Hand-over note after the visit to a specialist robot maker that sells through dealers and cell builders.

They need a six-axis industrial robot arm for loading machines and moving small parts. It stands on the floor in a fenced cell and runs two shifts a day. Planned volume is 400 a year.

What they ask for:
- Payload 6 kg, taken at the tool face. Reach 1,412 mm from the swing axis to the wrist centre.
- At least 300° of swing, 340° of forearm roll and 240° of wrist tilt.
- At least 140°/s on the three main axes and 330°/s on the three wrist axes.
- Repeatability of ±0.1 mm at the tool.
- At most 250 kg with everything that goes on the floor frame, since dealers set it up with a 250 kg workshop crane.
- The fixed base, with its plugs in, stays within 450 mm of the swing axis. Conveyors stand beyond that.
- Protection IP54: coolant mist and grinding dust.
- It holds its pose when power fails, and knows its position when power returns.
- Dealers replace motors and wearing parts, and renew the lubricant, on site, without taking the arm off its floor frame.

What it must fit:
- Tools: ISO 9409-1-40-4-M6.
- Floor frame: four clearance holes for M16 on a 170 mm square, with bolts put in from below.
- Control cabinet: a separate project. It supplies 220 V drives and 24 V, and holds the stop circuits.

The maker has its own milling, turning and assembly, and a paint line. Around it are the usual suppliers: foundries for iron and light metal, forges, sheet and welding shops, gear cutters, heat treaters, platers, moulders of plastics and rubber, printing bureaus, board assemblers, and dealers in motors, gearing and bearings.

---

**1. What 6 kg at full stretch asks of the joints**

Stretched out, the tool face is 1,507 mm from the swing axis and about 1,350 mm from the shoulder. I budget 24 kg for the lower arm, 22 kg for the elbow, 8 kg for the forearm and 2 kg for the wrist. The shoulder then holds (24×0.29 + 22×0.6 + 8×1.0 + 2×1.27 + 6×1.35) × 9.81 ≈ 380 N m. The controller's shortest ramp is 0.3 s to full speed. "Moving" below includes it for one axis at a time, but not the rotors' own inertia.

| Axis | Needed at rest / moving, N m | Drive, rated / peak, N m | Reducer, N m |
|---|---|---|---|
| 1 swing | 0 / 500 | 314 / 940 | 490 |
| 2 shoulder | 380 / 720 | 627 / 1,800 | 784 |
| 3 elbow | 95 / 170 | 285 / 750 | 300 |
| 4 roll | 6 / – | 35 / 98 | 39 |
| 5 tilt | 6 / – | 22 / 51 | 24 |
| 6 flange | 0 / – | 11 / 23 | 11 |

Rated torque is motor × ratio × efficiency. For the shoulder that is 4.78 × 164 × 0.8 = 627 N m.

**2. The elbow's drive rides on the elbow**

A parallel link would let motor and reducer 3 sit at the shoulder. Together they weigh 6.9 kg, so this saves 6.9 × 9.81 × 0.58 = 39 N m of the shoulder's 627. It costs a second rod with sealed joints, and it narrows the elbow's travel. I choose a plain serial arm: 160 mm offset, 580 mm lower arm, 125 mm offset and 660 mm forearm.

**3. Reducers that are also the joints' bearings**

A planetary gearhead with 3 arcminutes of play lets the tool move 1.3 mm at 1,507 mm, and needs a separate main bearing. Axes 1 to 3 get cycloidal units with their own two-row bearings. The wrist gets strain wave units, which are short. Each motor has a brake and an absolute encoder. A battery in the base keeps the encoders' counts.

**4. Thirteen cables through a joint that swings 340°**

Six power cables, six encoder cables and an earth wire pack into about 22 mm. An outside loop would have to wrap round the turret. Instead, reducer 1 is hollow and a steel tube of 38 mm bore guards the bundle. Motor 1 therefore stands 75 mm off centre and drives through 28 and 92 teeth, which with the 50:1 unit makes 164:1. The cables twist over 0.53 m: 170° / 0.53 = 320° a metre, so I buy cable rated for 360°.

Axes 2 and 3 need no hollow centre, so their motors are coaxial. Two Ø28 conduits carry the cables past these joints in backward loops.

**5. Wrist motors in the wrist**

Motors 5 and 6 could sit at the elbow and drive through concentric shafts and bevel gears. They weigh only 0.56 kg each, so that would save only about 6 N m at the shoulder, and it adds gear play and fills the forearm's bore. I put motor 5 across the forearm, with a belt on the outside of a fork's right cheek. Motor 6 lies in the tilt housing, directly behind its reducer. Axis 4 is belt-driven too, 20 to 32 teeth, so its centre stays open for the wrist cables. Motor 6's two flat leads cross axis 5 as a clock spring in a closed cup.

**6. Iron below, aluminium above**

The base is cast iron; turret and lower arm are ductile iron. They carry the stops and the largest screw rings, and their mass sits low or near the shoulder. Elbow housing, forearm and tilt housing are A356 aluminium, heat-treated to T6 by the foundry, since each kilogram there loads the shoulder at 0.6 m or more. At 400 a year, sand casting suits these hollow shapes. It asks for draft, cores that can be supported and cleaned out, and stock on machined faces, 7 mm on most of the large ones.

**7. Ends of travel**

- Swing: a lug meets a soft C45 dog with a Ø20 neck at 171.5°. The dog is made to bend, and is changed from outside.
- Shoulder: two polyurethane buffers, 50 × 40. A run-away puts an estimated 50 kN on the rear one.
- Elbow: a steel nose runs in a groove inside the joint and crushes a replaceable aluminium block.

**8. A foot for a 170 mm bolt square**

The frame's bolts lie 120 mm from the axis, under the base's cable room, so they can't hold the base directly. A 20 mm S235 sole plate has M16 threads on the 170 square, and carries the base on four M16 on a 280 square. The worst case is the rear shoulder stop: 50 kN × 0.175 m = 8.8 kN m, or 26 kN on each of two floor bolts, and 37 kN on one when the arm stands over a diagonal. These bolts must end inside the plate.

The power and encoder connectors differ in size and gender, so they can't be swapped. Their hoods end 383 mm from the axis.

**9. Keeping mist out and grease in**

Covers sit on soft NBR, 1 mm squeezed to 0.8. The battery lid and hatch have few screws, so they are 5 mm plates on foam with stop sleeves. The shaft seals at motors 1 to 3 are FKM, because they run at motor speed. Each cycloidal unit has a nipple and an outlet outside. Unit 1's outlet is a relief valve, so that warm grease presses on motor 1's seal with 0.1 bar at most.

**Making**

- Sand casting, then milling: base, turret, gear housing, lower arm, elbow housing, forearm, tilt housing and the cast covers.
- Turning: motor flanges, cable tubes, forearm hub, journal, nose ring, tool flange, pulleys, lead guide, swing dog, zero marks.
- Plasma cutting, then milling: the elbow's steel nose with its ring, 42CrMo4.
- Hobbing and case-hardening: pinion and centre gear, 16MnCr5.
- Laser cutting, with a bend where needed: plates, caps, washers, bracket, belt guard.
- Die cutting: gaskets. Nylon powder printing: the lead cup. Board assembler: the encoder board.
- Bought: motors, reducers, belts, wrist bearing, seals, buffers, conduits, connectors, clamps and screws.

**Assembly**

1. Build drive 1 aside and bolt it into the turret from below. Add the base, then the cable tube, and draw the harness up.
2. Bolt the base to the sole plate.
3. Fit drive 2 from the left, then the lower arm with its stop blocks.
4. Fit drives 3 and 4 to the elbow housing, and hang it on the arm.
5. Build the wrist in the fork, and bolt the forearm to its hub.
6. Lay and plug the harness, fill the grease, fit covers, and zero the axes on their marks.

For service, motor 1 lifts out through a hatch in the turret's back. Belt 4 lies under the elbow cover, belt 5 under the right fork cover, and the battery under the base's lid. Motor 6 needs the tool flange and nose ring off first, and its leads out of their cup.

**Check against the brief**

| Target | Verdict |
|---|---|
| 6 kg | To be tested. Rated torques cover the load at rest, with room for links that come out heavier than budgeted; suppliers must confirm the reducers' acceleration torque |
| 1,412 mm reach | Met: 160 + 580 + √(125² + 660²) = 1,412 |
| Swing, roll, tilt | Met: 340°, 390°, 270° against 300°, 340°, 240° |
| Speeds | To be tested: 165°/s at the slowest main axis and 370°/s at the wrist need up to 5,430 rpm |
| ±0.1 mm | To be tested: one arcminute at axis 1 is 0.44 mm at the tool, so axis 1 alone must return within ±0.23 arcminutes. The errors of all six axes must first be added up from the suppliers' figures |
| 250 kg | Met on estimate: the budget is 178 kg, the pieces as drawn come to about 203 kg |
| 450 mm | Met by base and plugs: 385 mm at the edge of the cable glands. The cables themselves bend down beyond 450 mm and need a gap between the conveyors; I ask the maker whether there is one, or else the hoods need side entries |
| IP54 | To be tested; the elbow has a port for a leak test. The model shows no shaft seals at the outputs of reducers 1 to 5: they must come with the units or be added |
| Holds pose, knows position | Brakes and absolute encoders on all six axes; holding torque to be tested |
| Service on the frame | Met for motors, belts, battery and the grease of axes 1 to 3; the arm is propped before a motor comes out with its brake. Missed for reducer 1, whose screws are reached only from under the base, and for the grease of axes 4 to 6, whose reducers have no grease points and must be opened. To be tested for the cables through the swing: their lower clamp lies 142 mm inside the connector opening |
| Two shifts a day | Not shown: the life of reducers, belts and moving cables has to be worked out for the maker's duty cycle |
| Tool, floor, 220 V | Met: four M6 on a 40 mm circle, Ø50 rim, Ø25 recess; four M16 threads on the 170 mm square, open from below; 220 V motors with 24 V brakes |

Weak spots to settle before release:
- The forearm meets the turret at about −80° of elbow, before the stop at −96°. That end of the stop must be moved so that it acts before they touch, and the controller must end the axis just short of the stop.
- Axis 4's bearing takes 258 N m of tilt and sees an estimated 220 N m when axes 2 and 3 take the shortest ramp together. Loads whose centre lies far in front of the flange need a load chart, which I still have to work out.
- The tool flange's recess has only 6.5 mm free above its own screw heads, so a tool with a longer spigot needs an adapter.
- Axes 4 and 5 have no mechanical stops, so only the controller protects the cables that cross them. Axis 4 needs a trailing stop and axis 5 a fixed one.
- The life of motor 6's coiled leads is unproven, and needs a flexing test over the full tilt.

**Still open: wrist grease and reducer 1**

Before release, reducers 4 to 6 each need a grease nipple, an outlet, and seals that keep the grease off belts and motors. They aren't in the model that follows yet, and finding room for them may lengthen the wrist.

For reducer 1 I see no cheap cure, so I ask the maker: may dealers lift arm and base off the sole plate, which stays on the frame, and bolt them to a stand that is open below? If not, the release also waits for a swing joint that comes apart from above.

design.py (build123d, millimetres) builds the pieces and their assembly, and ends with product, the parts list, where each made piece names the folder of its shop programs. Its other words: bodies: what moves as one, the first standing still; joins: how the copies of a body hold; joints: a tree, each at 0 in the pose drawn; couples: gears, screws, belts and cables; cables: drawn only; order: each copy with the way it comes from, and how far; show: about six seconds of the product at work; stands: false if it is held, hung or bolted down; mounted: what a wall, door or bench holds; yearly: how many are made in a year; spec: the ratings, loads, sizes and flows of such a product; drives: what moves each axis; tools: tool points with their payload. Part 1 of 5:

FILE: design.py
"""Six-axis industrial robot arm: 6 kg payload, 1412 mm reach.

Each casting is drawn in the frame of its link: x to the right along axes 2 and 3, -y forward, z up.
Motors, reducers and turned pieces are drawn about their own z.
"""
import math
from bisect import bisect
from functools import cache
from itertools import accumulate
from typing import NamedTuple

from build123d import *


# ---------------------------------------------------------------- skeleton
SOLE_T = 20
SHOULDER_Y, SHOULDER_Z = -160, 480  # axis 2 from axis 1 and the foot
ARM_LENGTH = 580  # axis 2 to axis 3
ELBOW_OFFSET = 125  # axis 3 to axis 4
FOREARM_LENGTH = 660  # axis 3 to the wrist centre
FLANGE_REACH = 95  # wrist centre to the tool face
POSE = {"swing": 70, "shoulder": -8, "elbow": 1, "roll": -10, "tilt": 35, "flange": 0}  # from each axis's zero mark
RANGE = {"swing": (-170, 170), "shoulder": (-85, 150), "elbow": (-95, 170), "roll": (-195, 195), "tilt": (-135, 135), "flange": (-360, 360)}

BASE = Pos(0, 0, SOLE_T)
TURRET = BASE * Rot(0, 0, POSE["swing"] - 90)
ARM = TURRET * Pos(0, SHOULDER_Y, SHOULDER_Z) * Rot(POSE["shoulder"], 0, 0)
ELBOW = ARM * Pos(0, 0, ARM_LENGTH) * Rot(-POSE["elbow"], 0, 0)
FOREARM = ELBOW * Pos(0, 0, ELBOW_OFFSET) * Rot(0, POSE["roll"], 0)
WRIST = FOREARM * Pos(0, -FOREARM_LENGTH, 0) * Rot(POSE["tilt"], 0, 0)
FLANGE = WRIST * Rot(0, POSE["flange"], 0)

RIGHT, LEFT, BACK, FRONT, UP, DOWN = (1, 0, 0), (-1, 0, 0), (0, 1, 0), (0, -1, 0), (0, 0, 1), (0, 0, -1)
PITCH = {3: 0.5, 4: 0.7, 5: 0.8, 6: 1, 8: 1.25, 10: 1.5, 12: 1.75, 16: 2}
CLEARANCE = {3: 3.4, 4: 4.5, 5: 5.5, 6: 6.6, 8: 9, 10: 11, 16: 18}
HEAD = {3: (5.5, 2.5), 4: (7, 3), 5: (8.5, 4), 6: (10, 5), 8: (13, 6), 10: (16, 8), 12: (18, 10), 16: (24, 14)}  # ISO 4762: head, key
SLIP, WIDE_SLIP = 0.04, 0.12  # off the diameter of a spigot, and of one over 100 across that is made here
PRESS = 0.03
SLOT_PLAY, SLOT_RUN = 0.03, 1  # a dowel that only clocks a piece stands in a slot: its play between the flanks, and its room towards each end
LEAD_IN = 0.5
SEAL_SLOPE, RING_LEAD, SEAT_LEAD, LIP_LEAD = math.tan(math.radians(20)), 3, 1.2, 5  # 20 degree cones, and their lengths: for an O-ring, a shaft seal's case, and its lip (DIN 3760)
DRAFT, BLEND = 1.5, 5  # of the castings: draft, and the radius where their bodies meet
RAW = 7  # a cast body is drawn this far past a face that is then machined
PORT_M, PORT_PITCH, PORT_SEAT, PORT_THREAD = 32, 1.5, 42, 12  # conduit ports, M32 x 1.5


# ---------------------------------------------------------------- drawing aids
def facing(origin, way):
    """The plane at origin that looks along way."""
    way = Vector(way).normalized()
    across = Vector(BACK if abs(way.X) > 0.3 and abs(way.Y) < 1e-6 else RIGHT)
    return Plane(origin, x_dir=across - way * across.dot(way), z_dir=way)


def spot(plane, x=0, y=0, z=0):
    return plane.from_local_coords((x, y, z))


def polar(radius, degrees):
    return radius * math.cos(math.radians(degrees)), radius * math.sin(math.radians(degrees))


def circle_of(plane, z, pcd, count, start=0):
    return [spot(plane, *polar(pcd / 2, start + 360 * k / count), z) for k in range(count)]


def corners(a, b):
    return [(-a, -b), (a, -b), (a, b), (-a, b)]


def inset(points, by):
    """An anticlockwise outline with every side moved inward."""
    out = []
    for a, b, c in zip([points[-1], *points], points, [*points[1:], points[0]]):
        u, v = (Vector(b) - Vector(a)).normalized(), (Vector(c) - Vector(b)).normalized()
        shift = Vector(UP).cross(u + v) * (by / (1 + u.dot(v)))
        out.append((b[0] + shift.X, b[1] + shift.Y))
    return out


def outline(points, radius, z=0):
    """An anticlockwise outline with rounded corners (one radius, or one for each), as a face at height z."""
    face = Face(Wire.make_polygon([(x, y, z) for x, y in points]))
    if isinstance(radius, tuple):
        for point, r in zip(points, radius):
            face = face.fillet_2d(r, [face.vertices().sort_by_distance((*point, z))[0]]) if r else face
        return face
    return face.fillet_2d(radius, face.vertices()) if radius else face


def arc_slot(radius, width, start, end):
    """The face along an arc between two angles, with round ends."""
    half, angles = width / 2, (start, (start + end) / 2, end)
    outer, inner = [polar(radius + half, a) for a in angles], [polar(radius - half, a) for a in angles[::-1]]
    first, last = (Vector(polar(radius, a)) + Vector(polar(half, a + way)) for a, way in ((start, -90), (end, 90)))
    return Face(Wire([Edge.make_three_point_arc(*arc) for arc in (outer, (outer[-1], last, inner[0]), inner, (inner[-1], first, outer[0]))]))


def spun(points):
    """The solid of an (r, z) profile about z."""
    return Solid.revolve(Face(Wire.make_polygon([(r, 0, z) for r, z in points])), 360, Axis.Z)


def drafted(points, radius, up, down=0, edge=0, at=Plane.XY, draft=DRAFT):
    """A cast block on an outline: drafted up and down from it, its end edges rounded by edge (above, below)."""
    face = outline(points, radius)
    with BuildPart() as block:
        for height, side, round_by in zip((up, down), (1, -1), edge if isinstance(edge, tuple) else (edge, edge)):
            if height:
                extrude(face if side > 0 else -face, amount=height, taper=draft)
                if round_by:
                    fillet(block.faces().sort_by(Axis.Z)[-1 if side > 0 else 0].edges(), round_by)
    return block.part.solid().moved(at.location)


def barrel(points, radius, at):
    """A cast barrel about the plane's z: an (r, z) outline whose corners are rounded."""
    face = Face(Wire.make_polygon([(0, 0, points[0][1]), *[(r, 0, z) for r, z in points], (0, 0, points[-1][1])]))
    bends = [v for v in face.vertices() if points[0][1] + 1e-6 < v.Z < points[-1][1] - 1e-6]
    return Solid.revolve(face.fillet_2d(radius, bends) if radius and bends else face, 360, Axis.Z).moved(at.location)


def section(x, y0, y1, z0, z1, n, mid, slope):
    """The outline across X at x: y0 to y1 wide at height mid, z0 to z1 high. n: 2 an ellipse, 6 nearly square. Both halves lean in by slope, the draft."""
    y, half, edges = (y0 + y1) / 2, (y1 - y0) / 2, []
    for high in (z1 - mid, z0 - mid):
        lean = min(slope * abs(high), 0.6 * half)
        turns = [k * math.pi / 400 for k in range(401)]
        rise = [abs(math.sin(t)) ** (2 / n) if 0 < k < 400 else 0 for k, t in enumerate(turns)]
        fine = [(x, y + (half - lean * r) * math.copysign(abs(math.cos(t)) ** (2 / n), math.cos(t)), mid + high * r) for t, r in zip(turns, rise)]
        run = [0, *accumulate(math.dist(a, b) for a, b in zip(fine, fine[1:]))]
        marks = [(bisect(run, s := run[-1] * k / 12) - 1, s) for k in range(1, 12)]
        between = [Vector(fine[i]) + (Vector(fine[i + 1]) - Vector(fine[i])) * ((s - run[i]) / (run[i + 1] - run[i])) for i, s in marks]
        ways = [Vector(0, -lean, way * high).normalized() * (run[-1] / 12) for way in (1, -1)]
        edges.append(Edge.make_spline([Vector(fine[0]), *between, Vector(fine[-1])], ways, parameters=list(range(13)), scale=False))
    return Wire(edges)


def closing(row, depth, how):
    """Rows that close an end over depth: a "dome", a "barrel" about y, or "flat" with an edge of that radius."""
    x, y0, y1, z0, z1, n, mid = row
    y, out = (y0 + y1) / 2, []
    for f in (0.12, 0.2, 0.3, 0.4, 0.5, 0.6, 0.7, 0.8, 0.87, 0.93, 0.97, 0.99, 1):
        fy, fz = {"dome": (f, f), "barrel": (1, f), "flat": (1, 1)}[how]
        edge = depth * (1 - f) * (how == "flat")
        out.append((x - depth * (1 - math.sqrt(1 - f * f)), y + (y0 - y) * fy + edge, y + (y1 - y) * fy - edge, mid + (z0 - mid) * fz + edge, mid + (z1 - mid) * fz - edge, n, mid))
    return out[::-1]


def even(rows):
    """Rows at even steps, on curves that pass through the given ones and never overshoot them."""
    steps = [math.hypot(b[0] - a[0], max(abs(v - u) for u, v in zip(a[1:5], b[1:5]))) for a, b in zip(rows, rows[1:])]
    rates = [[(v - u) / h for u, v in zip(a, b)] for a, b, h in zip(rows, rows[1:], steps)]
    slopes = [rates[0], *([2 * p * q / (p + q) if p * q > 0 else 0 for p, q in zip(a, b)] for a, b in zip(rates, rates[1:])), rates[-1]]
    out, count = [], min(max(round(sum(steps) / 15), 16), 40)
    for i in range(count):
        s, k = i * sum(steps) / (count - 1), 0
        while k < len(steps) - 1 and s > steps[k]:
            s, k = s - steps[k], k + 1
        t, h = s / steps[k], steps[k]
        out.append([(1 + 2 * t) * (1 - t) ** 2 * a + t * (1 - t) ** 2 * h * p + t * t * (3 - 2 * t) * b + t * t * (t - 1) * h * q
                    for a, b, p, q in zip(rows[k], rows[k + 1], slopes[k], slopes[k + 1])])
    return out


def flowing(rows, at, end=None, draft=DRAFT):
    """A smooth solid along the plane's X through rows (x, y0, y1, z0, z1, n), parted at z = 0. end: (depth, how) closes the last row."""
    rows = [(*row, 0) for row in rows]
    rows = even(rows[:-1] + closing(rows[-1], *end) if end else rows)
    near = [(rows[max(k - 1, 0)], rows[min(k + 1, len(rows) - 1)]) for k in range(len(rows))]
    steep = [min(math.hypot(1, max(abs(b[1] - a[1]), abs(b[2] - a[2])) / (b[0] - a[0])), 4) for a, b in near]
    return Solid.make_loft([section(*row, math.tan(math.radians(draft)) * s).moved(at.location) for row, s in zip(rows, steep)])


# ---------------------------------------------------------------- machined features
class Flat(NamedTuple):
    """A machined face: all that stands over the plane within size (along x and y, or a diameter) comes off."""
    at: Plane
    size: tuple | float

    def solids(self):
        if isinstance(self.size, tuple):
            return [Solid.make_box(*self.size, 40).moved(self.at.location * Pos(-self.size[0] / 2, -self.size[1] / 2))]
        return [Solid.make_cylinder(self.size / 2, 40, self.at)]


class Bore(NamedTuple):
    """A round seat, from its floor on the plane up to its mouth. rough: the hole that is there before; island: a spigot that stays; fit: H7 with a lead-in; lead: the length of a seal's cone in its place."""
    at: Plane
    d: float
    height: float
    rough: float = 0
    fit: bool = False
    island: float = 0
    lead: float = 0

    def solids(self):
        r, h = self.d / 2, self.height
        wall = [(r, h - (self.lead or LEAD_IN)), (r + (self.lead * SEAL_SLOPE or LEAD_IN), h), (0, h)] if self.fit and not self.island else [(r, h), (0, h)]
        if self.island:
            wall[-1:] = [(self.island / 2 - LEAD_IN, h), (self.island / 2, h - LEAD_IN)]
        return [spun([(self.island / 2, 0), (r, 0), *wall]).moved(self.at.location)]


class Pocket(NamedTuple):
    """A milled pocket with round corners, from its floor on the plane up."""
    at: Plane
    size: tuple
    radius: float
    height: float

    def solids(self):
        return [Solid.extrude(outline(corners(self.size[0] / 2, self.size[1] / 2), self.radius), (0, 0, self.height)).moved(self.at.location)]


class Groove(NamedTuple):
    """A milled arc about the plane's origin, from its floor on the plane up."""
    at: Plane
    radius: float
    width: float
    angles: tuple
    height: float

    def solids(self):
        return [Solid.extrude(arc_slot(self.radius, self.width, *self.angles), (0, 0, self.height)).moved(self.at.location)]


class Slot(NamedTuple):
    """A milled slot for a dowel, along the plane's x, from its floor on the plane up. It points at the pilot or pin that centres the piece."""
    at: Plane
    dowel: float
    height: float

    @property
    def width(self):
        return self.dowel + SLOT_PLAY

    def shape(self, inward=0):
        with BuildSketch() as slot:
            SlotCenterToCenter(2 * SLOT_RUN, self.width - 2 * inward)
        return slot.face().moved(self.at.location)

    def solids(self):
        return [Solid.extrude(self.shape(), self.at.z_dir * self.height)]


class Holes(NamedTuple):
    """Holes that open along way at spots. pitch: tapped; reamed: H7; head: (diameter, height) of a counterbore or spot face above each spot."""
    spots: list
    way: tuple
    d: float
    depth: float
    pitch: float = 0
    reamed: bool = False
    head: tuple = ()

    @property
    def drill(self):
        """Diameter and full depth of the drilled hole."""
        if self.pitch:
            return round(self.d - self.pitch + 1e-6, 1), self.depth + 3 * self.pitch
        return (round(self.d) - 0.25, self.depth + 0.6) if self.reamed else (self.d, self.depth)

    def solids(self):
        (d, deep), r = self.drill, self.d / 2
        profile = [(0, self.head[1]), (self.head[0] / 2, self.head[1]), (self.head[0] / 2, 0)] if self.head else [(0, 0)]
        profile += [(r, 0), (r, -self.depth)] + [(d / 2, -self.depth), (d / 2, -deep)] * (d < self.d) + [(0, -deep - 0.3 * d * (d <= 25))]
        hole = spun(profile)
        return [hole.moved(facing(at, self.way).location) for at in self.spots]


def tapped(spots, way, m, depth, pitch=None, head=()):
    return Holes(spots, tuple(way), m, depth, pitch or PITCH[m], head=head)


def passing(spots, way, m, depth, sunk=0):
    """Clearance holes for screws of size m, their heads sunk by so much."""
    return Holes(spots, tuple(way), CLEARANCE[m], depth, head=(math.ceil(HEAD[m][0] + 0.5), sunk) if sunk else ())


def port(at, way, depth, scallop, seat=PORT_SEAT):
    return tapped([Vector(at)], Vector(way).normalized(), PORT_M, depth, PORT_PITCH, (seat, scallop))


def port_boss(holes):
    """The wall round a port's scallop and thread."""
    return barrel([(PORT_SEAT / 2 + 7, -holes.head[1]), (PORT_SEAT / 2 + 5, 4), (PORT_SEAT / 2, PORT_THREAD + 1)], 0, facing(holes.spots[0], -Vector(holes.way)))


def index(at, way):
    """The dimple against which an axis's zero is read."""
    return Holes([Vector(at)], tuple(Vector(way).normalized()), 2, 2.5)


def machine(features):
    """Cuts each named feature out of the part that is being built."""
    for feature in features.values():
        add(feature.solids(), mode=Mode.SUBTRACT)


class Turned(NamedTuple):
    """A piece of revolution. From z = start, outside and inside run in steps of (diameter, z at which it ends); outer corners are chamfered by ease. blend: the radius under the first shoulder.

    leads: the corners that have a seal's cone, each (diameter, z, length).
    """
    start: float
    outside: tuple
    inside: tuple = ()
    ease: float = LEAD_IN
    blend: float = 0
    leads: tuple = ()

    @property
    def end(self):
        return self.outside[-1][1]

    def profile(self):
        def side(steps):
            return [p for (d, z1), z0 in zip(steps, [self.start, *(z for _, z in steps)]) for p in ((d / 2, z0), (d / 2, z1))]

        sharp, out = side(self.outside) + side(self.inside or ((0, self.end),))[::-1], []
        for a, b, c in zip([sharp[-1], *sharp], sharp, [*sharp[1:], sharp[0]]):
            u, v = Vector(b) - Vector(a), Vector(c) - Vector(b)
            by = min(self.ease, u.length / 3, v.length / 3)
            lead = next((length for d, z, length in self.leads if b == (d / 2, z)), 0)
            if b[0] and by and u.cross(v).Z > 0:
                out += [tuple(Vector(b) + edge.normalized() * (lead * (SEAL_SLOPE if edge.X else 1) or by))[:2] for edge in (-u, v)]
            else:
                out.append(b)
        return out


def turned(shape, features=None):
    with BuildPart() as piece:
        with BuildSketch(Plane.XZ):
            Polygon(*shape.profile(), align=None)
            if shape.blend:
                fillet(vertices().sort_by_distance((shape.outside[0][0] / 2, shape.outside[0][1], 0))[0], shape.blend)
        revolve(axis=Axis.Z)
        machine(features or {})
    return piece.part


def on_top(z, points):
    return [Vector(x, y, z) for x, y in points]


XY = Plane.XY
CLIP_W, CLIP_T, CLIP_LINER, CLIP_SCREW, POST_SEAT = 12, 0.8, 1.5, 5, (24, 4)


class Clip(NamedTuple):
    """A rubber-lined P-clip of bore d; for flat leads it is wider by flat. Its legs lie on the plane, with the screw at the origin; the bundle runs along y, on the -x side."""
    link: str
    at: Plane
    d: float
    flat: float = 0

    @property
    def label(self):
        return "Flat clip" if self.flat else f"Clip {self.d}"

    @property
    def centre(self):
        return Vector(-(self.d + self.flat) / 2 - 8.5, 0, self.d / 2 + CLIP_LINER + CLIP_T)

    def eye(self, grow):
        """The section of its opening, grown by so much."""
        with BuildSketch() as shape:
            with Locations((self.centre.X, self.centre.Z)):
                if self.flat:
                    SlotCenterToCenter(self.flat, self.d + 2 * grow)
                else:
                    Circle(self.d / 2 + grow)
        return shape.sketch

    def thread(self, seat=POST_SEAT):
        return tapped([self.at.origin], self.at.z_dir, CLIP_SCREW, 10, head=seat)


def post(at, length, r=9, stock=2):
    """A cast post whose top is the plane, with stock for a spot face."""
    return barrel([(r + 0.06 * length, -length), (r, stock)], 0, at)


# ---------------------------------------------------------------- servo motors, bought
class Motor(NamedTuple):
    """AC servo with brake and absolute encoder. The flange's face is z = 0 and the shaft points up."""
    watts: int
    torque: float
    grams: tuple  # frame, stator, rotor, each bearing, brake, encoder
    square: float
    flange_t: float
    pilot: float
    pcd: float
    screw: int
    shaft: float
    shaft_l: float
    key: tuple  # width, length
    end_screw: int
    lengths: tuple  # frame, brake, encoder
    socket: float  # height of the two cable sockets
    seal: tuple = ()  # the oil seal in its spigot: bore, outside diameter, width

    @property
    def name(self):
        return f"AC servo motor {self.watts} W, 220 V, {self.torque} N m, {self.square} square, with {'FKM oil seal, ' * bool(self.seal)}24 V brake and absolute encoder"

    @property
    def nose(self):
        """From the flange's face to the front bearing."""
        return self.seal[2] - PILOT_H + 1.5 if self.seal else 2

    def bolts(self, plane, z=0):
        return circle_of(plane, z, self.pcd, 4, 45)

    def lead(self, which):
        """Middle of the power (0) or encoder (1) socket."""
        frame, brake, encoder = self.lengths
        heights = (0.15 * frame - frame, -frame - brake - encoder / 2) if self.socket > 1 else (-35, -46)  # the smallest has flying leads
        return Vector(0, self.square / 2 + self.socket / 2, heights[which])


MOTOR_1500 = Motor(1500, 4.78, (1450, 1700, 1200, 110, 900, 130), 100, 12, 95, 115, 8, 19, 45, (6, 28), 6, (110, 42, 33), 14)
MOTOR_750 = Motor(750, 2.39, (740, 820, 650, 50, 700, 90), 80, 8, 70, 90, 6, 19, 35, (6, 20), 6, (86, 36, 26), 10, (22, 35, 7))
MOTOR_200 = Motor(200, 0.64, (280, 300, 240, 20, 390, 50), 60, 7, 50, 70, 5, 14, 30, (5, 16), 5, (58, 34, 23), 9)
MOTOR_100 = Motor(100, 0.32, (105, 125, 95, 6, 200, 20), 40, 5, 30, 46, 4, 8, 25, (3, 10), 3, (52, 28, 20), 1)
PILOT_H, SHAFT_SHOULDER = 2.5, 4
AIR = 0.3  # between the parts of a unit that turn in each other


def motor_section(motor):
    with BuildSketch() as shape:
        Rectangle(motor.square, motor.square)
        chamfer(shape.vertices(), 0.1 * motor.square)
        notch = HEAD[motor.screw][0] + 1.5
        with PolarLocations(motor.pcd / 2 + notch / 2, 4, 45):  # the screws' way along the corners
            SlotCenterToCenter(notch, notch, mode=Mode.SUBTRACT)
    return shape.sketch


def motor_bearing_size(motor):
    """Bore, outside diameter and width."""
    return motor.shaft + 3, round(0.48 * motor.square), round(0.12 * motor.square)


@cache
def make_motor_frame(motor):
    length, (bore, outer, width) = motor.lengths[0], motor_bearing_size(motor)
    with BuildPart() as frame:
        with BuildSketch():
            Rectangle(motor.square, motor.square)
            Circle(motor.pcd / 2 + motor.screw + 0.5, mode=Mode.INTERSECT)
        extrude(amount=-motor.flange_t)
        extrude(motor_section(motor), amount=-length)
        Cylinder((motor.pilot - SLIP) / 2, PILOT_H, align=(Align.CENTER, Align.CENTER, Align.MIN))
        chamfer(frame.faces().sort_by(Axis.Z)[-1].edges(), LEAD_IN)
        with Locations([motor.lead(k) - Vector(0, 1, 0) for k in range(1 + (motor.socket == 1))]):
            Box(0.28 * motor.square, motor.socket + 2, 0.2 * length)
        mouth = ((bore + 6, PILOT_H - motor.seal[2]), (motor.seal[1], PILOT_H)) if motor.seal else ((bore + 2 * AIR, PILOT_H),)
        room = Turned(-length, ((outer, width - length), (0.8 * motor.square, -motor.nose - width), (outer, -motor.nose), *mouth), ease=0)
        add(spun(room.profile()), mode=Mode.SUBTRACT)
        machine({"screws": passing(motor.bolts(XY), UP, motor.screw, motor.flange_t)})
    return frame.part


@cache
def make_motor_stator(motor):
    width, d = motor_bearing_size(motor)[2], motor.square
    low, high = width + 1 - motor.lengths[0], -1 - motor.nose - width
    ends = 0.15 * (high - low)  # the winding's heads
    return turned(Turned(low, ((0.72 * d, low + ends), (0.8 * d, high - ends), (0.72 * d, high)), ((0.54 * d, low + ends), (0.5 * d, high - ends), (0.54 * d, high))))


@cache
def make_motor_bearing(motor):
    bore, outer, width = motor_bearing_size(motor)
    with BuildPart() as bearing:
        with BuildSketch(Plane.XZ):
            with Locations(((bore + outer) / 4, width / 2)):
                Rectangle((outer - bore) / 2 - 0.02, width)
                with GridLocations(1, width, 1, 2):  # shields
                    Rectangle((outer - bore) / 5, 1, mode=Mode.SUBTRACT)
        revolve(axis=Axis.Z)
    return bearing.part


def key_seat(shaft, key, z):
    """A DIN 6885 keyway in a shaft, on its +x side, about height z."""
    width, length = key
    with BuildPart() as seat:
        with BuildSketch(Plane.YZ.offset(shaft / 2 - 0.6 * width)):
            with Locations((0, z)):
                SlotOverall(length, width, rotation=90)
        extrude(amount=width)
    return seat.part


def key_height(motor):
    return motor.shaft_l - 2 - motor.key[1] / 2


@cache
def make_motor_rotor(motor):
    (frame, brake, encoder), (bore, _, width) = motor.lengths, motor_bearing_size(motor)
    steps = ((0.4 * motor.shaft, -frame - brake + 2), (0.8 * motor.shaft, -frame), (bore, width + 0.2 - frame), (bore + 2, width + 7 - frame), (0.5 * motor.square - 1, -7 - motor.nose - width),
             (bore + 2, -0.2 - motor.nose - width), (bore, SHAFT_SHOULDER), (motor.shaft - 0.02, motor.shaft_l))
    with BuildPart() as rotor:
        add(turned(Turned(-frame - brake - encoder / 2, steps, ease=0.3)))
        add(key_seat(motor.shaft, motor.key, key_height(motor)), mode=Mode.SUBTRACT)
        machine({"end screw": tapped([Vector(0, 0, motor.shaft_l)], UP, motor.end_screw, 2.5 * motor.end_screw)})
    return rotor.part


@cache
def make_motor_brake(motor):
    frame, brake, _ = motor.lengths
    with BuildPart() as unit:
        extrude(motor_section(motor).moved(Pos(0, 0, -frame)), amount=-brake)
        chamfer(unit.faces().sort_by(Axis.Z)[-1].edges(), 0.3)
        Hole(0.4 * motor.shaft + AIR)
        with Locations((0, 0, -frame - 0.3 * brake)):  # the friction disc's room
            Cylinder(0.33 * motor.square, 0.12 * brake, mode=Mode.SUBTRACT)
    return unit.part


@cache
def make_motor_encoder(motor):
    frame, brake, encoder = motor.lengths
    back = -frame - brake - encoder
    with BuildPart() as cap:
        add(turned(Turned(back, ((0.92 * motor.square, back + encoder),), ((0, back + 2), (0.7 * motor.square, back + encoder - 6), (0.4 * motor.shaft + 2 * AIR, back + encoder)), 1.5)))
        if motor.socket > 1:
            with Locations(motor.lead(1) - Vector(0, 0.04 * motor.square, 0)):
                Box(0.22 * motor.square, motor.socket + 0.08 * motor.square, 0.55 * encoder)
    return cap.part


@cache
def make_key(shaft, key):
    return key_seat(shaft, key, 0)


def keyway(shaft, key):
    """Width of a hub's keyway, and how far it reaches from the axis."""
    return key[0], shaft / 2 + 0.4 * key[0] + 0.3


def hub_keyway(shaft, key, z0, z1):
    width, to = keyway(shaft, key)
    return Solid.make_box(to, width, z1 - z0, Plane((0, -width / 2, z0)))


# ---------------------------------------------------------------- reducers, bought
class Reducer(NamedTuple):
    """z = 0 is the face on which the case is seated, and the output looks up."""
    name: str
    ratio: float
    grams: tuple  # case, each bearing row, output, input
    case: Turned
    flange: tuple  # z from, z to
    bolts: tuple  # circle, count, size
    output: Turned
    output_bolts: tuple
    dowel: float
    bearings: tuple  # heights of the main bearing's rows
    ball: float
    input: Turned

    @property
    def discs(self):
        """Radius and height of the room of a cycloidal unit's discs."""
        (_, low), (d, high) = self.output.outside[:2]
        return d / 2, (low + high) / 2

    @property
    def face(self):
        return self.output.end

    @property
    def pilot(self):
        return round(self.output.outside[-1][0])

    def case_spots(self, plane, z):
        pcd, count, _ = self.bolts
        return circle_of(plane, z, pcd, count, 180 / count)

    def output_spots(self, plane, z):
        return circle_of(plane, z, *self.output_bolts[:2])

    def dowel_spot(self, plane, z):
        pcd, count, _ = self.output_bolts
        return circle_of(plane, z, pcd, 1, 180 / count)


DRAIN_M, DRAIN_PITCH, DRAIN_THREAD = 14, 1.5, 10  # grease outlet in the middle of carriers 2 and 3; the input gear's bolt goes in through it
INPUT_LEAD = 4  # the cone on which input gears 2 and 3 enter their seal's lip (DIN 3760)
BOLT_MOUTH = 0.1  # the bolt holes of input gears 2 and 3 are only deburred, so that a bonded seal's lip is carried all round
GREASE_WAY, GREASE_PORT_1 = 6, (46, -112.5)  # the carriers' way to their discs; radius and angle of its mouth on reducer 1
REDUCER_1 = Reducer("cycloidal reducer, hollow unit 50, 50 to 1, 490 N m, bore 48", 50, (5400, 400, 6200, 1100),
                    Turned(-17, ((188 - SLIP, -11), (185, -7.5), (188 - SLIP, 0), (222, 18), (188, 42)), ((152.6, 42),)), (0, 18), (206, 8, 8),
                    Turned(-17, ((152 - SLIP, 8), (146, 20), (152 - SLIP, 51)), ((82.6, -6), (62.6, 8), (72.6, 24), (62.6, 40), (48, 51))), (118, 8, 10), 8, (-4, 32), 12,
                    Turned(-34, ((56 - SLIP, -28), (82, -6.3), (62, 8.3), (72, 23.7), (62, 39.7)), ((48, 39.7),)))
REDUCER_2 = Reducer("cycloidal reducer, unit 80, 164 to 1, 784 N m", 164, (3600, 290, 4900, 220),
                    Turned(-24, ((160 - SLIP, -12), (157, -8.5), (160 - SLIP, 0), (190, 18), (156, 34)), ((130.6, 34),)), (0, 18), (174, 12, 8),
                    Turned(-24, ((130 - SLIP, -2), (124, 12), (130 - SLIP, 44)), ((30.6, 21), (DRAIN_M, 44))), (84, 9, 10), 8, (-13, 24), 11,
                    Turned(-46, ((30, -1), (22, 13.7)), ((19, -3), (CLEARANCE[6], 13.7)), leads=((30, -46, INPUT_LEAD), (CLEARANCE[6], 13.7, BOLT_MOUTH))))
REDUCER_3 = Reducer("cycloidal reducer, unit 30, 149 to 1, 300 N m", 149, (1270, 85, 2200, 165),
                    Turned(-17, ((110 - SLIP, -10), (107, -6.5), (110 - SLIP, 0), (135, 14), (108, 26)), ((92.6, 26),)), (0, 14), (123, 12, 6),
                    Turned(-17, ((92 - SLIP, -1), (87, 10), (92 - SLIP, 34)), ((30.6, 15), (DRAIN_M, 34))), (68, 8, 8), 6, (-9, 18), 7,
                    Turned(-37, ((30, -2), (22, 7.7)), ((19, -4), (CLEARANCE[6], 7.7)), leads=((30, -37, INPUT_LEAD), (CLEARANCE[6], 7.7, BOLT_MOUTH))))
# Reducer 4 bears a tilting moment of 258 N m. Forearm and payload put 72 N m on it at rest, and 220 N m while axes 2 and 3 reach full speed in 0.3 s, the controller's shortest ramp
REDUCER_4 = Reducer("hollow-shaft strain wave reducer, size 25, 50 to 1, 39 N m", 50, (1150, 32, 570, 300),
                    Turned(-27.5, ((90 - SLIP, 0), (115, 9), (90, 17)), ((42.6, -24), (64.6, 0), (76.6, 17))), (0, 9), (102, 12, 4),
                    Turned(-23, ((64, 0.3), (76 - SLIP, 21)), ((62, 0.3), (35.6, 18), (29, 21)), 0.3), (57, 12, 4), 0, (8,), 6,
                    Turned(-33.5, ((42 - SLIP, -23.7), (61.4, -12), (35, 17.7)), ((29, 17.7),)))
REDUCER_5 = Reducer("strain wave reducer, flat unit 20, 80 to 1, 24 N m", 80, (350, 9, 160, 90),
                    Turned(-6, ((84, 0), (68 - SLIP, 12)), ((14.6, -4), (48.6, 12))), (-6, 0), (76, 8, 3),
                    Turned(-3.5, ((48 - SLIP, 18),), ((46, 6), (10.6, 10), (0, 18)), 0.3), (30, 8, 4), 0, (8,), 4,
                    Turned(-21, ((8 - 0.02, -9), (14, -3.7), (45.4, 3), (10, 9.7)), ease=0.3))
REDUCER_6 = Reducer("strain wave reducer, flat unit 17, 50 to 1, 11 N m", 50, (260, 6, 195, 75),
                    Turned(0, ((62 - SLIP, 23),), ((16.6, 2), (44.6, 23))), (0, 23), (56, 8, 3),
                    Turned(2.5, ((44, 22.7), (40, 33)), ((42, 14), (16.6, 19.6), (9, 33)), 0.3), (17, 6, 4), 0, (18,), 3.5,
                    Turned(-4, ((16, 3), (41.4, 9), (16, 19.3)), ((8, 17.3), (CLEARANCE[3], 19.3)), 0.3))
SLEEVE_BOLTS = (70, 6, 5)  # centre gear on the input sleeve of reducer 1
SHAFT_4_BOLTS = (35.5, 6, 3)  # pulley on the hollow input of reducer 4
INPUT_5_KEY_Z = -15
DOWEL_L, DOWEL_IN = 20, 10


def race(reducer, z, play):
    """One row of the main bearing: balls in the cycloidal units, crossed rollers in the others."""
    r, half = max(d for d, _ in reducer.output.outside) / 2 + AIR / 2, reducer.ball / 2 + play
    if len(reducer.bearings) > 1:
        return Solid.make_torus(r, half, Plane((0, 0, z)))
    return spun([(r - half, z), (r, z - half), (r + half, z), (r, z + half)])


def output_threads(reducer):
    size = reducer.output_bolts[2]
    return tapped(reducer.output_spots(XY, reducer.face), UP, size, 2 * size + 1)


def drain_thread(reducer):
    return tapped([Vector(0, 0, reducer.face)] * (reducer.output.inside[-1][0] == DRAIN_M), UP, DRAIN_M, DRAIN_THREAD + 4, DRAIN_PITCH)


def grease_way(reducer):
    """From a carrier's port to the room of its discs."""
    (r, z), (start, angle) = reducer.discs, GREASE_PORT_1 if reducer is REDUCER_1 else (0, 0)
    return {"across": Holes([Vector(*polar(r + 1, angle), z)], (*polar(1, angle), 0), GREASE_WAY, r + 1 - start),
            "along": Holes([Vector(*polar(start, angle), reducer.face)], UP, GREASE_WAY, reducer.face - z - 1)}


def input_threads(reducer):
    if reducer is REDUCER_5:
        return tapped([Vector(0, 0, reducer.input.start)], DOWN, 3, 8)
    (pcd, count, size), z = (SLEEVE_BOLTS, reducer.input.outside[0][1]) if reducer is REDUCER_1 else (SHAFT_4_BOLTS, reducer.input.start)
    return tapped(circle_of(XY, z, pcd, count), DOWN, size, 2.8 * size)


@cache
def make_reducer_case(reducer):
    with BuildPart() as case:
        add(turned(reducer.case))
        add([race(reducer, z, 0) for z in reducer.bearings], mode=Mode.SUBTRACT)
        low, high = reducer.flange
        machine({"screws": passing(reducer.case_spots(XY, high), UP, reducer.bolts[2], high - low)})
    return case.part


@cache
def make_reducer_bearing(reducer):
    with BuildPart() as row:
        add(race(reducer, 0, -0.01))
    return row.part


@cache
def make_reducer_output(reducer):
    with BuildPart() as output:
        add(turned(reducer.output))
        add([race(reducer, z, 0.1) for z in reducer.bearings], mode=Mode.SUBTRACT)
        machine({"screws": output_threads(reducer)})
        if reducer.dowel:
            machine({"dowel": Holes(reducer.dowel_spot(XY, reducer.face), UP, reducer.dowel, DOWEL_IN + 1), **grease_way(reducer)})
    return output.part


@cache
def make_reducer_input(reducer, motor=None):
    with BuildPart() as shaft:
        add(turned(reducer.input))
        if motor:
            add(hub_keyway(motor.shaft, motor.key, reducer.input.start, reducer.input.inside[0][1]), mode=Mode.SUBTRACT)
        else:
            machine({"screws": input_threads(reducer)})
        if reducer is REDUCER_5:
            add(key_seat(MOTOR_100.shaft, MOTOR_100.key, INPUT_5_KEY_Z), mode=Mode.SUBTRACT)
    return shaft.part


# Where each reducer's seat lies: in the link that holds its case, and in the link that holds its output
SEAT_1 = facing((0, 0, 151), DOWN)
SEAT_2_X, SEAT_3_X, SEAT_4_Y, SEAT_5_X = -102, -40, -128, 49
SEAT_2, OUT_2 = facing((SEAT_2_X, SHOULDER_Y, SHOULDER_Z), LEFT), facing((SEAT_2_X, 0, 0), LEFT)
SEAT_3, OUT_3 = facing((SEAT_3_X, 0, 0), LEFT), facing((SEAT_3_X, 0, ARM_LENGTH), LEFT)
SEAT_4, OUT_4 = facing((0, SEAT_4_Y, ELBOW_OFFSET), FRONT), facing((0, SEAT_4_Y, 0), FRONT)
SEAT_5, OUT_5 = facing((SEAT_5_X, -FOREARM_LENGTH, 0), LEFT), facing((SEAT_5_X, 0, 0), LEFT)
TOOL_FLANGE_T = 14
SEAT_6 = facing((0, -(FLANGE_REACH - TOOL_FLANGE_T - REDUCER_6.face), 0), FRONT)


def over(plane, z):
    """The plane at height z over another that looks the same way."""
    return plane.offset(z)


def under(plane, z):
    """The plane at height z over another that looks the other way."""
    return Plane(spot(plane, z=z), x_dir=plane.x_dir, z_dir=-plane.z_dir)


def turned_by(plane, degrees):
    return Plane(plane.origin, x_dir=spot(plane, *polar(1, degrees)) - plane.origin, z_dir=plane.z_dir)


def output_joint(reducer, plane, web, recess, rough):
    """What bolts a link to a cycloidal reducer's carrier: pilot, screws through the web, and a radial slot for the carrier's dowel."""
    way, deep = tuple(plane.z_dir), DOWEL_L - DOWEL_IN + 0.5
    floor = reducer.dowel_spot(plane, reducer.face + deep)[0]
    return {"carrier pilot": Bore(under(plane, reducer.face), reducer.pilot, recess, rough, True),
            "carrier screws": passing(reducer.output_spots(plane, reducer.face), -Vector(way), reducer.output_bolts[2], web + 1),
            "carrier dowel": Slot(Plane(floor, x_dir=floor - spot(plane, z=reducer.face + deep), z_dir=-plane.z_dir), reducer.dowel, deep)}


# ---------------------------------------------------------------- base
FOOT, FOOT_R, BOLT_SQUARE, FOOT_T = 346, 22, 280, 24
BASE_PARTING, BASE_SHOULDER, BASE_TOP, DRUM_R = 20, 135, 150, 168
DECK_TOP, DECK_T, BOSS_R, HAUNCH_R, WEB_1 = 105, 10, 74, 126, 22
BAY, BAY_TOP = (163, 76), 82  # the hollow behind each side of the foot: how far out, and half its width
BOX_X, BOX_HALF, BOX_WALL = 266, 88, 7  # connector box
BOX_WINDOW = (138, 92)
BOX_MID = (BASE_PARTING + BASE_SHOULDER) / 2
TOWER_X, TOWER_HALF, TOWER_TOP = (201, 263), 81, 198  # battery tower
TOWER_MID = sum(TOWER_X) / 2
TOWER_WINDOW = (44, 132)
# The swing stop: a steel dog in the base's back wall, which a lug under the gear housing meets at 171.5 degrees. It is made to bend, and is changed from outside.
# Its neck yields at 640 N m, or 27 kN at the lug, and so takes up the 360 J of a run-away at full reach, speed and torque within 6 degrees of swing
STOP_AT, STOP_WALL, STOP_BORE, STOP_FLANGE, STOP_PCD = facing((0, 167, 124), BACK), 19, 36, 76, 58
BOX_FACE, TOWER_FACE = facing((BOX_X, 0, BOX_MID), RIGHT), facing((TOWER_MID, 0, TOWER_TOP), UP)
BOX_SCREWS = [(x, y) for x in (-77, 77) for y in (-46, 0, 46)]
TOWER_SCREWS = corners(20, 73)
FOOT_BOLTS = corners(BOLT_SQUARE / 2, BOLT_SQUARE / 2)
FOOT_PINS, FOOT_PIN_D, FOOT_PIN_DEPTH = [(-150, -105), (-150, 105)], 10, 12  # the first stands in a hole of the foot, the second in a slot
TUBE_D, TUBE_BOLTS = 45, (64, 4, 5)
CARRIER_RING, RING_DEPTH = 50, 1.6  # bore of the O-ring under the carrier; the 2 mm cords are squeezed 20%
BOSS_FACE = over(SEAT_1, REDUCER_1.face + WEB_1)
BOTTOM_SEAT, BOTTOM_D, BOTTOM_OPENING, BOTTOM_BOLTS = facing((0, 0, 6), DOWN), 310, 280, (296, 8, 4)
MARK_SEAT, MARK_PIN = 18, 6
MARK_ANGLE = {1: -94, 2: 161, 3: 227, 5: 115}
BASE_CLIP = Clip("base", Plane((124, 19, 72), x_dir=BACK, z_dir=DOWN), 21)  # the fixed end of the length that axis 1 twists
BASE_EARTH = Plane((116, -36, 72), x_dir=RIGHT, z_dir=DOWN)
EARTH_BAR_AT, EARTH_BAR, BAR_WAYS, BAR_PITCH, BAR_WIRE_Z = facing((177, -12, 108), RIGHT), (94, 8, 10), 10, 7, 4  # on two posts in the connector box
BAR_SCREWS = [(-42, 0), (42, 0)]
BASE_NIPPLE, RIM_SCREW_ANGLE = facing((0, 171, 42), BACK), -80
BASE_PAD = facing((40, 3 - FOOT / 2, 50), FRONT)  # for the number of the casting
GREASE_INLET_1, INLET_RING = BOSS_FACE.shift_origin(spot(BOSS_FACE, *polar(*GREASE_PORT_1))), 10
NIPPLE_WALL = 15  # a grease nipple and the fitting of its line are screwed into the two ends of one hole


def nipple_hole(at):
    return tapped([at.origin], at.z_dir, 8, NIPPLE_WALL + 2, 1, (14, 4))


def nipple_boss(at):
    return barrel([(8, -NIPPLE_WALL), (10, 0)], 0, at)


def mark_hole(at, way, scallop=6):
    """Spot face and reamed hole for a zero mark."""
    return Holes([Vector(at)], tuple(Vector(way).normalized()), MARK_PIN, 6, reamed=True, head=(MARK_SEAT, scallop))


BASE_CUTS = {
    "foot": Flat(facing((0, 0, 0), DOWN), (FOOT + 30, FOOT + 30)),
    "bottom seat": Bore(BOTTOM_SEAT, BOTTOM_D + 2, BOTTOM_SEAT.origin.Z, BOTTOM_OPENING),
    "bottom screws": tapped(circle_of(BOTTOM_SEAT, 0, *BOTTOM_BOLTS[:2], 22.5), DOWN, BOTTOM_BOLTS[2], 7),
    "screw seat": Bore(BOSS_FACE, 140, 3, 38),
    "tube bore": Bore(over(SEAT_1, REDUCER_1.face - 4), TUBE_D, WEB_1 + 4 - RING_DEPTH, 38, True),
    "tube ring": Bore(over(BOSS_FACE, -RING_DEPTH), TUBE_D + 5.4, RING_DEPTH, 38),
    "carrier ring": Bore(under(SEAT_1, REDUCER_1.face + RING_DEPTH), CARRIER_RING + 4.2, RING_DEPTH, 38),
    "tube screws": tapped(circle_of(BOSS_FACE, 0, *TUBE_BOLTS[:2], 45), DOWN, TUBE_BOLTS[2], 12),
    "foot pin hole": Holes(on_top(0, FOOT_PINS[:1]), DOWN, FOOT_PIN_D, FOOT_PIN_DEPTH, reamed=True),
    "foot pin slot": Slot(Plane((*FOOT_PINS[1], FOOT_PIN_DEPTH), x_dir=BACK, z_dir=DOWN), FOOT_PIN_D, FOOT_PIN_DEPTH),
    "tower top": Flat(TOWER_FACE, (64, 2 * TOWER_HALF + 10)),
    "lid screws": tapped([spot(TOWER_FACE, *p) for p in TOWER_SCREWS], UP, 4, 10),
    **output_joint(REDUCER_1, SEAT_1, WEB_1, DECK_TOP - spot(SEAT_1, z=REDUCER_1.face).Z, 38),
    "foot bolts": Holes(on_top(FOOT_T, FOOT_BOLTS), UP, CLEARANCE[16], FOOT_T, head=(34, 4)),
    "index 1": index((*polar(DRUM_R - 2, MARK_ANGLE[1] - 90), BASE_TOP - 8), (*polar(1, MARK_ANGLE[1] - 90), 0)),
    "connector face": Flat(BOX_FACE, (2 * BOX_HALF + 10, 125)),
    "plate screws": tapped([spot(BOX_FACE, *p) for p in BOX_SCREWS], RIGHT, 5, 11),
    "earth screw": tapped([Vector(-49, 2 - FOOT / 2, 36)], FRONT, 6, 10, head=(14, 4)),
    "rim screw": tapped([Vector(*polar(DRUM_R - 2.25, RIM_SCREW_ANGLE), BASE_TOP - 9)], (*polar(1, RIM_SCREW_ANGLE), 0), 4, 11),
    "inner earth screw": tapped([BASE_EARTH.origin], DOWN, 4, 8.5, head=POST_SEAT),
    "earth bar screws": tapped([spot(EARTH_BAR_AT, *p) for p in BAR_SCREWS], RIGHT, 4, 11.5, head=POST_SEAT),
    "clip screw": BASE_CLIP.thread(),
    "grease port": tapped([GREASE_INLET_1.origin], DOWN, 8, WEB_1 + 2, 1),
    "grease ring": Bore(under(GREASE_INLET_1, RING_DEPTH - WEB_1), INLET_RING + 4.2, RING_DEPTH),
    "grease nipple": nipple_hole(BASE_NIPPLE),
    "stop seat": Bore(STOP_AT, STOP_FLANGE + 2, 5),
    "stop bore": Bore(over(STOP_AT, -STOP_WALL - 1), STOP_BORE, STOP_WALL + 1, fit=True),
    "stop screws": tapped(circle_of(STOP_AT, 0, STOP_PCD, 2), BACK, 10, STOP_WALL + 3),
}


@cache
def base_body():
    parting = XY.offset(BASE_PARTING)
    with BuildPart() as body:
        add(drafted(corners(FOOT / 2, FOOT / 2), FOOT_R, BASE_SHOULDER - BASE_PARTING, BASE_PARTING + RAW, (2, 0), parting))
        for x, y in corners(152, 152):  # scoops round the bolts
            add(barrel([(36, FOOT_T + 2), (42, FOOT_T + 3), (84, BASE_SHOULDER + 1)], 5, Plane((x, y, 0))), mode=Mode.SUBTRACT)
        add(barrel([(DRUM_R, BASE_PARTING), (DRUM_R - 2.5, BASE_TOP - 3), (DRUM_R - 5, BASE_TOP)], 3, XY))
        add(drafted([(130, -BOX_HALF), (BOX_X + 16, -BOX_HALF), (BOX_X + 16, BOX_HALF), (130, BOX_HALF)], 8, BASE_SHOULDER - 1 - BASE_PARTING, edge=4, at=parting))
        add(drafted(corners((TOWER_X[1] - TOWER_X[0]) / 2, TOWER_HALF), 7, TOWER_TOP + RAW - 125, at=Plane((TOWER_MID, 0, 125)), draft=1))
        add(barrel([(DRUM_R - 17, DECK_TOP), (DRUM_R - 12, DECK_TOP + 5), (DRUM_R - 10.5, BASE_TOP + 1)], 4, XY), mode=Mode.SUBTRACT)  # well of reducer 1
        add(drafted(corners(56, (STOP_WALL + 3) / 2), 4, BASE_TOP - DECK_TOP, at=Plane((0, STOP_AT.origin.Y - (STOP_WALL - 3) / 2, DECK_TOP - 1))))  # wall of the stop
        add(drafted(corners(12, 9), 3, 3.5, at=BASE_PAD, draft=10))
    return body.part


@cache
def base_room():
    low = DECK_TOP - DECK_T
    with BuildPart() as room:
        add(barrel([(BOTTOM_OPENING / 2, -12), (BOTTOM_OPENING / 2, 17), (DRUM_R - 7, 20), (DRUM_R - 9, low - 6), (DRUM_R - 15, low)], 5, XY))
        with BuildSketch(XY.offset(FOOT_T + 2)):  # behind the foot's flat sides
            RectangleRounded(2 * BAY[0], 2 * BAY[1], 10)
            RectangleRounded(2 * BAY[1], 2 * BAY[0], 10)
        extrude(amount=BAY_TOP - FOOT_T - 2)
        with BuildSketch(Plane.YZ.offset(120)):
            with Locations((0, (BASE_PARTING + BOX_WALL + low) / 2 - 1)):
                RectangleRounded(2 * (BOX_HALF - BOX_WALL - 3), low - BASE_PARTING - BOX_WALL - 2, 6)
        extrude(amount=60)
        with BuildSketch(BOX_FACE.offset(-14)):
            RectangleRounded(2 * (BOX_HALF - BOX_WALL - 3), BASE_SHOULDER - BASE_PARTING - 2 * BOX_WALL, 6)
        extrude(amount=DRUM_R + 16 - BOX_X)
        with BuildSketch(BOX_FACE.offset(-15)):
            RectangleRounded(*BOX_WINDOW, 8)
        extrude(amount=30)
        with BuildSketch(Plane((TOWER_MID, 0, BOX_MID + 20))):
            RectangleRounded(*TOWER_WINDOW, 6)
        extrude(amount=TOWER_TOP + RAW - BOX_MID - 20)
        add(barrel([(BOSS_R, BOSS_FACE.origin.Z - 3), (BOSS_R + 8, low - 12), (HAUNCH_R, low + 0.5)], 0, XY), mode=Mode.SUBTRACT)  # boss under the carrier
        with Locations((0, 0, low - 8)):
            Cylinder(19, 50)
        add([post(BASE_CLIP.at, 25), post(BASE_EARTH, 25), nipple_boss(BASE_NIPPLE), post(facing(BASE_CUTS["earth screw"].spots[0], BACK).offset(18), 18, 11, 0)], mode=Mode.SUBTRACT)
        add([post(EARTH_BAR_AT.shift_origin(at), 9) for at in BASE_CUTS["earth bar screws"].spots], mode=Mode.SUBTRACT)
    return room.part


def casting(body, room, features):
    with BuildPart() as piece:
        add(body)
        if room:
            add(room, mode=Mode.SUBTRACT)
        machine(features)
    return piece.part


def make_base():
    return casting(base_body(), base_room(), BASE_CUTS)


# ---------------------------------------------------------------- turret
SKIRT_Z, SKIRT_R, HOUSING_FLANGE, HOUSING_SEAT_Z = BASE_TOP + 3, 182, 290, 165
HOUSING_BOLTS = (266, 12, 8)
TURRET_LEFT, TURRET_STEP, TURRET_RIGHT, TURRET_WALL = -122, -45, 100, 7
SIDE = Plane((0, 0, 0), x_dir=BACK, z_dir=RIGHT)  # its x, y are the link's y, z
UPRIGHT = Plane((0, 0, 0), x_dir=UP, z_dir=RIGHT)  # rows: height, back, front, left, right, fullness
NECK = [(172, -150, 163, -122, 122, 3), (250, -150, 164, -122, 122, 3.2), (298, -149, 172, -121, 119, 3.4), (345, -147, 204, -119, 95, 3.6), (390, -140, 230, -114, 92, 3.8),
        (440, -116, 232, -104, 88, 3.8), (490, -62, 215, -88, 80, 3.5), (530, 10, 198, -62, 62, 3), (560, 95, 185, -35, 40, 3)]
NECK_ROOM = [(178, -143, 156, -115, 115, 3), (250, -143, 157, -115, 115, 3.2), (296, -142, 164, -114, 111, 3.4), (345, -140, 194, -112, 83, 3.6), (388, -133, 220, -107, 82, 3.8),
             (436, -109, 222, -97, 80, 3.8), (484, -57, 205, -81, 73, 3.5), (520, 10, 190, -56, 56, 3)]
SHOULDER_BOX = [(-278, 390), (-212, 347), (38, 347), (38, 470), (-104, 598), (-232, 598), (-278, 551)]
SHOULDER_DRUM = [(-268, 432), (-275, 424), (-212, 368), (-108, 368), (-50, 428), (-50, 536), (-108, 596), (-231, 596), (-276, 550), (-268, 541)]
SHOULDER_RIM, SHOULDER_RIM_T = 18, 17
SHOULDER_SCREWS = [(-268, 470), (-262, 553), (-170, 588), (-45, 532), (28, 430), (20, 358), (-110, 357), (-225, 367)]

APRON_R, APRON_HALF, APRON_TOP, RIB_T = 177, 117, 340, 7
RIBS_X, RIB_Z, APRON_BAND = (-78, -6, 58), 256, 218
HUB_R = 110  # of the lower arm's foot
FLANGE_2_T, FLANGE_2_SPIGOT, RING_2_T = 44, 150, 27
# The arm meets its polyurethane buffers at +151 and -86 degrees. A run-away at full reach, speed and torque (170 J with the rotor, and 2140 N m) squeezes the rear one by 16 mm, with 50 kN
BUFFER_D, BUFFER_L, BUFFER_M, BUFFER_STUD = 50, 40, 10, 28
BUFFER_SEATS = [facing((-160, -157.5, 245.5), (0, *polar(1, 150))), facing((-168, 15, 374), UP)]
BUTTRESS_T = 12  # the rib that leads this force from the rear buffer's lug down into the skirt, at 130 MPa
SPOUT_AT = Plane((0, -62, 250), x_dir=LEFT, z_dir=UP)  # the spout of the lower conduit; rows: out, back, front, below, above
SPOUT = [(85, -36, 36, -36, 62, 3.5), (150, -33, 33, -34, 54, 3.5), (195, -31, 31, -32, 37, 3.5), (226, -29, 29, -29, 22, 3)]
SPOUT_ROOM = [(80, -27, 27, -27, 46, 3), (150, -25, 25, -26, 34, 3), (205, -22, 22, -23, 11, 3)]
TURRET_SIDE = SIDE.offset(TURRET_RIGHT)
SHOULDER_NIPPLE = facing((-24, -276, 513), FRONT)
TURRET_DRAIN, DRAIN_WALL = facing((-119, 46, 264), LEFT), 18  # axis 1's old grease leaves here
HATCH, HATCH_WELL, HATCH_RIM = facing((0, 74, 488), (0, *polar(1, 50))), (124, 96), 14  # motor 1 is lifted out here
HATCH_SCREWS = [(x, y) for x in (-69, 69) for y in (-52, 0, 52)]

TURRET_CUTS = {
    "skirt face": Flat(facing((0, 0, SKIRT_Z), DOWN), 2 * SKIRT_R + 10),
    "gear housing pilot": Bore(facing((0, 0, HOUSING_SEAT_Z), DOWN), HOUSING_FLANGE, HOUSING_SEAT_Z - SKIRT_Z, 248, True),
    "gear housing screws": tapped(circle_of(XY, HOUSING_SEAT_Z, *HOUSING_BOLTS[:2], 15), DOWN, HOUSING_BOLTS[2], 16),
    "tooling holes": Holes(on_top(SKIRT_Z, [polar(SKIRT_R - 8, angle) for angle in (62, 118)]), DOWN, CLEARANCE[6], 28),
    "drum face": Flat(facing((TURRET_LEFT, SHOULDER_Y, SHOULDER_Z + 2), LEFT), 276),
    "drive 2 seat": Bore(over(SEAT_2, -FLANGE_2_T), 192, 3.5, FLANGE_2_SPIGOT - 6),
    "drive 2 pilot": Bore(over(SEAT_2, -FLANGE_2_T - 8), FLANGE_2_SPIGOT, 8, FLANGE_2_SPIGOT - 6, True),
    "drive 2 screws": tapped(REDUCER_2.case_spots(SEAT_2, -FLANGE_2_T), LEFT, REDUCER_2.bolts[2], RING_2_T + 3),  # through the ring
    "cover face": Flat(facing((TURRET_RIGHT, -120, 474), RIGHT), (330, 264)),
    "cover screws": tapped([spot(TURRET_SIDE, *p) for p in SHOULDER_SCREWS], RIGHT, 5, 9.5),
    "conduit port": port((-181, -64, 279), (-5, 5, 8), 18, 28),
    "front buffer": tapped([BUFFER_SEATS[0].origin], BUFFER_SEATS[0].z_dir, BUFFER_M, BUFFER_STUD + 2.5, head=(BUFFER_D, 5)),
    "rear buffer": tapped([BUFFER_SEATS[1].origin], BUFFER_SEATS[1].z_dir, BUFFER_M, BUFFER_STUD + 2.5, head=(BUFFER_D, 6)),
    "grease nipple": nipple_hole(SHOULDER_NIPPLE),
    "grease outlet": tapped([TURRET_DRAIN.origin], LEFT, 10, DRAIN_WALL + 2, 1, (17, 4)),
    "lifting thread": tapped([Vector(46, -185, 601)], UP, 12, 23, head=(32, 4)),  # eyebolt DIN 580 M12: collar 30, shank 20.5; a sling round the lower arm keeps the robot upright
    "bracket threads": tapped([Vector(x, -125, 601) for x in (-4, 56)], UP, 8, 12, head=(16, 4)),
    "hatch face": Flat(HATCH, (170, 180)),
    "hatch screws": tapped([spot(HATCH, *p) for p in HATCH_SCREWS], HATCH.z_dir, 4, 8),
    "zero mark 1": mark_hole((*polar(SKIRT_R - 2.5, MARK_ANGLE[1]), 164), (*polar(1, MARK_ANGLE[1]), 0)),
    "index 2": index((TURRET_LEFT + 6, SHOULDER_DRUM[0][0] + 1.5, SHOULDER_Z + polar(HUB_R, MARK_ANGLE[2])[1]), FRONT),
}


@cache
def turret_apron():
    """The ribbed front of the neck."""
    with BuildPart() as apron:
        with BuildSketch(Plane.XZ.offset(60)):
            with Locations((0, (172 + APRON_BAND) / 2)):
                Rectangle(2 * APRON_HALF, APRON_BAND - 172)
            with Locations((0, RIB_Z)):
                Rectangle(2 * APRON_HALF, RIB_T)
            with Locations([(x, (APRON_BAND + APRON_TOP) / 2) for x in (RIB_T / 2 - APRON_HALF, *RIBS_X)]):
                Rectangle(RIB_T, APRON_TOP - APRON_BAND)
            with Locations((APRON_HALF - RIB_T / 2, APRON_BAND + 55)):
                Rectangle(RIB_T, 110)
            with Locations(((RIBS_X[-1] + APRON_HALF) / 2, APRON_BAND + 110 - RIB_T / 2)):
                Rectangle(APRON_HALF - RIBS_X[-1], RIB_T)
        extrude(amount=APRON_R)
        Cylinder(APRON_R, 2 * APRON_TOP + 2, mode=Mode.INTERSECT)
    return apron.part


def rear_lug():
    """The rear buffer's lug, on its buttress."""
    (x, y, z), half = BUFFER_SEATS[1].origin, BUFFER_D / 2 + 5
    with BuildPart() as lug:
        add(drafted([(y - half, z + 4), (y - half, z - 12), (y - 11, z - 46), (y + 11, z - 46), (y + half, z - 12), (y + half, z + 4)], 4, 0, half - 2 - x - 94, 2, SIDE.offset(-94)))
        loft([outline([(out, y - BUTTRESS_T / 2), (-100, y - BUTTRESS_T / 2 - 2), (-100, y + BUTTRESS_T / 2 + 2), (out, y + BUTTRESS_T / 2)], (4, 0, 0, 4), high)
              for out, high in ((-152, 182), (x - 22, z - 20))], ruled=True)
    return lug.part


def hatch_collar():
    a, b = (size / 2 + HATCH_RIM for size in HATCH_WELL)
    ridged = [(-a, 1.6 - b), (0, -b), (a, 1.6 - b), (a, b - 1.6), (0, b), (-a, b - 1.6)]  # drafted to both sides
    with BuildPart() as collar:
        extrude(outline(ridged, (22, 0, 22, 22, 0, 22), 320).moved(Pos(0, HATCH.origin.Y)), amount=250)
        split(bisect_by=HATCH.offset(RAW), keep=Keep.BOTTOM)
    return collar.part


@cache
def turret_body():
    with BuildPart() as body:
        add(flowing(NECK, UPRIGHT))
        add(barrel([(SKIRT_R, SKIRT_Z - RAW), (SKIRT_R, 174), (164, 179), (160, 190), (110, 202)], 3, XY))
        add(drafted(SHOULDER_BOX, 14, TURRET_RIGHT + RAW, -TURRET_STEP, (0, 2), SIDE, 1))
        fillet(body.edges(Select.NEW), BLEND)
        add(drafted(SHOULDER_DRUM, 5, 0, RAW - TURRET_LEFT, at=SIDE, draft=1))
        add(drafted([(-205, 590), (-110, 590), (-110, 604), (-205, 604)], 4, 74, 20, 2, SIDE, 1))  # pad for lifting eye and brackets
        add(turret_apron())
        add(drafted([(-21, 168), (-1, 168), (-1, 185), (-21, 185)], 3, 26, edge=2, at=SIDE.offset(150)))  # pad on the skirt
        add(hatch_collar())
        add(flowing(SPOUT, SPOUT_AT, (14, "flat")))
        add(drafted([(-176, 221), (-168, 210), (-70, 214), (-70, 262), (-144, 276)], 5, 0, 82, 2, SIDE.offset(-106)))  # lug of the front buffer
        add(rear_lug())
    return body.part


@cache
def turret_room():
    ring = SEAT_2_X + FLANGE_2_T + RING_2_T
    with BuildPart() as room:
        add(flowing(NECK_ROOM, UPRIGHT))
        extrude(outline(inset(SHOULDER_BOX, TURRET_WALL + 1), 8).moved(SIDE.offset(ring - 4).location), amount=TURRET_RIGHT - SHOULDER_RIM_T - ring + 4)
        add(flowing(SPOUT_ROOM, SPOUT_AT, (6, "flat")))
        add(barrel([(104, -FLANGE_2_T - RING_2_T), (104, 30)], 0, SEAT_2), mode=Mode.SUBTRACT)  # the drum round drive 2
        add(barrel([(FLANGE_2_SPIGOT / 2 + 1, -FLANGE_2_T - RING_2_T - 2), (FLANGE_2_SPIGOT / 2 + 1, -FLANGE_2_T - 7.5), (FLANGE_2_SPIGOT / 2 - 3, -FLANGE_2_T - 6),
                    (FLANGE_2_SPIGOT / 2 - 3, 3 - FLANGE_2_T), (98, 3 - FLANGE_2_T), (98, 32)], 0, SEAT_2))
        extrude(outline(inset(SHOULDER_BOX, SHOULDER_RIM + 2), 10).moved(TURRET_SIDE.offset(-SHOULDER_RIM_T - 1).location), amount=SHOULDER_RIM_T + 1 + RAW)
        add(barrel([(124, SKIRT_Z - RAW), (124, 181), (111, 191)], 0, XY))
        with BuildSketch(Plane((0, HATCH.origin.Y, 330))):
            RectangleRounded(*HATCH_WELL, 12)
        extrude(amount=230)
        add([port_boss(TURRET_CUTS["conduit port"]), nipple_boss(SHOULDER_NIPPLE), barrel([(10, -DRAIN_WALL), (12, 0)], 0, TURRET_DRAIN)], mode=Mode.SUBTRACT)
        for holes in (TURRET_CUTS["lifting thread"], TURRET_CUTS["bracket threads"]):  # bosses that keep these holes blind
            add([barrel([(holes.d, -holes.drill[1] - holes.d / 2), (holes.d + 2, 0)], 0, Plane(at)) for at in holes.spots], mode=Mode.SUBTRACT)
    return room.part


def make_turret():
    return casting(turret_body(), turret_room(), TURRET_CUTS)


# ---------------------------------------------------------------- lower arm
ALONG_ARM = Plane((0, 0, 0), x_dir=UP, z_dir=BACK)  # rows: height, outer side, inner side, front, back, fullness
ARM_ROWS = [(-25, -174, -145, -78, 78, 4), (22, -180, -142, -88, 88, 4), (58, -199, -141, -87, 87, 4), (98, -221, -141, -82, 82, 4.5), (220, -216, -141, -70, 70, 4.2),
            (330, -211, -133, -63, 63, 4), (440, -206, -100, -60, 60, 4), (464, -199, -93, -60, 60, 3.8), (502, -164, -82, -61, 61, 3.6), (550, -143, -75, -64, 64, 3.4),
            (585, -129, -74, -66, 66, 3.2), (614, -115, -74, -55, 55, 3), (636, -99, -76, -32, 32, 2.6)]
ARM_ROOM = [(76, -188, -149, -64, 64, 3.5), (120, -204, -148, -72, 72, 4), (220, -200, -148, -63, 63, 4), (330, -195, -140, -56, 56, 4), (428, -191, -111, -53, 53, 4),
            (470, -166, -99, -52, 52, 3.6), (514, -136, -88, -48, 48, 3.4)]
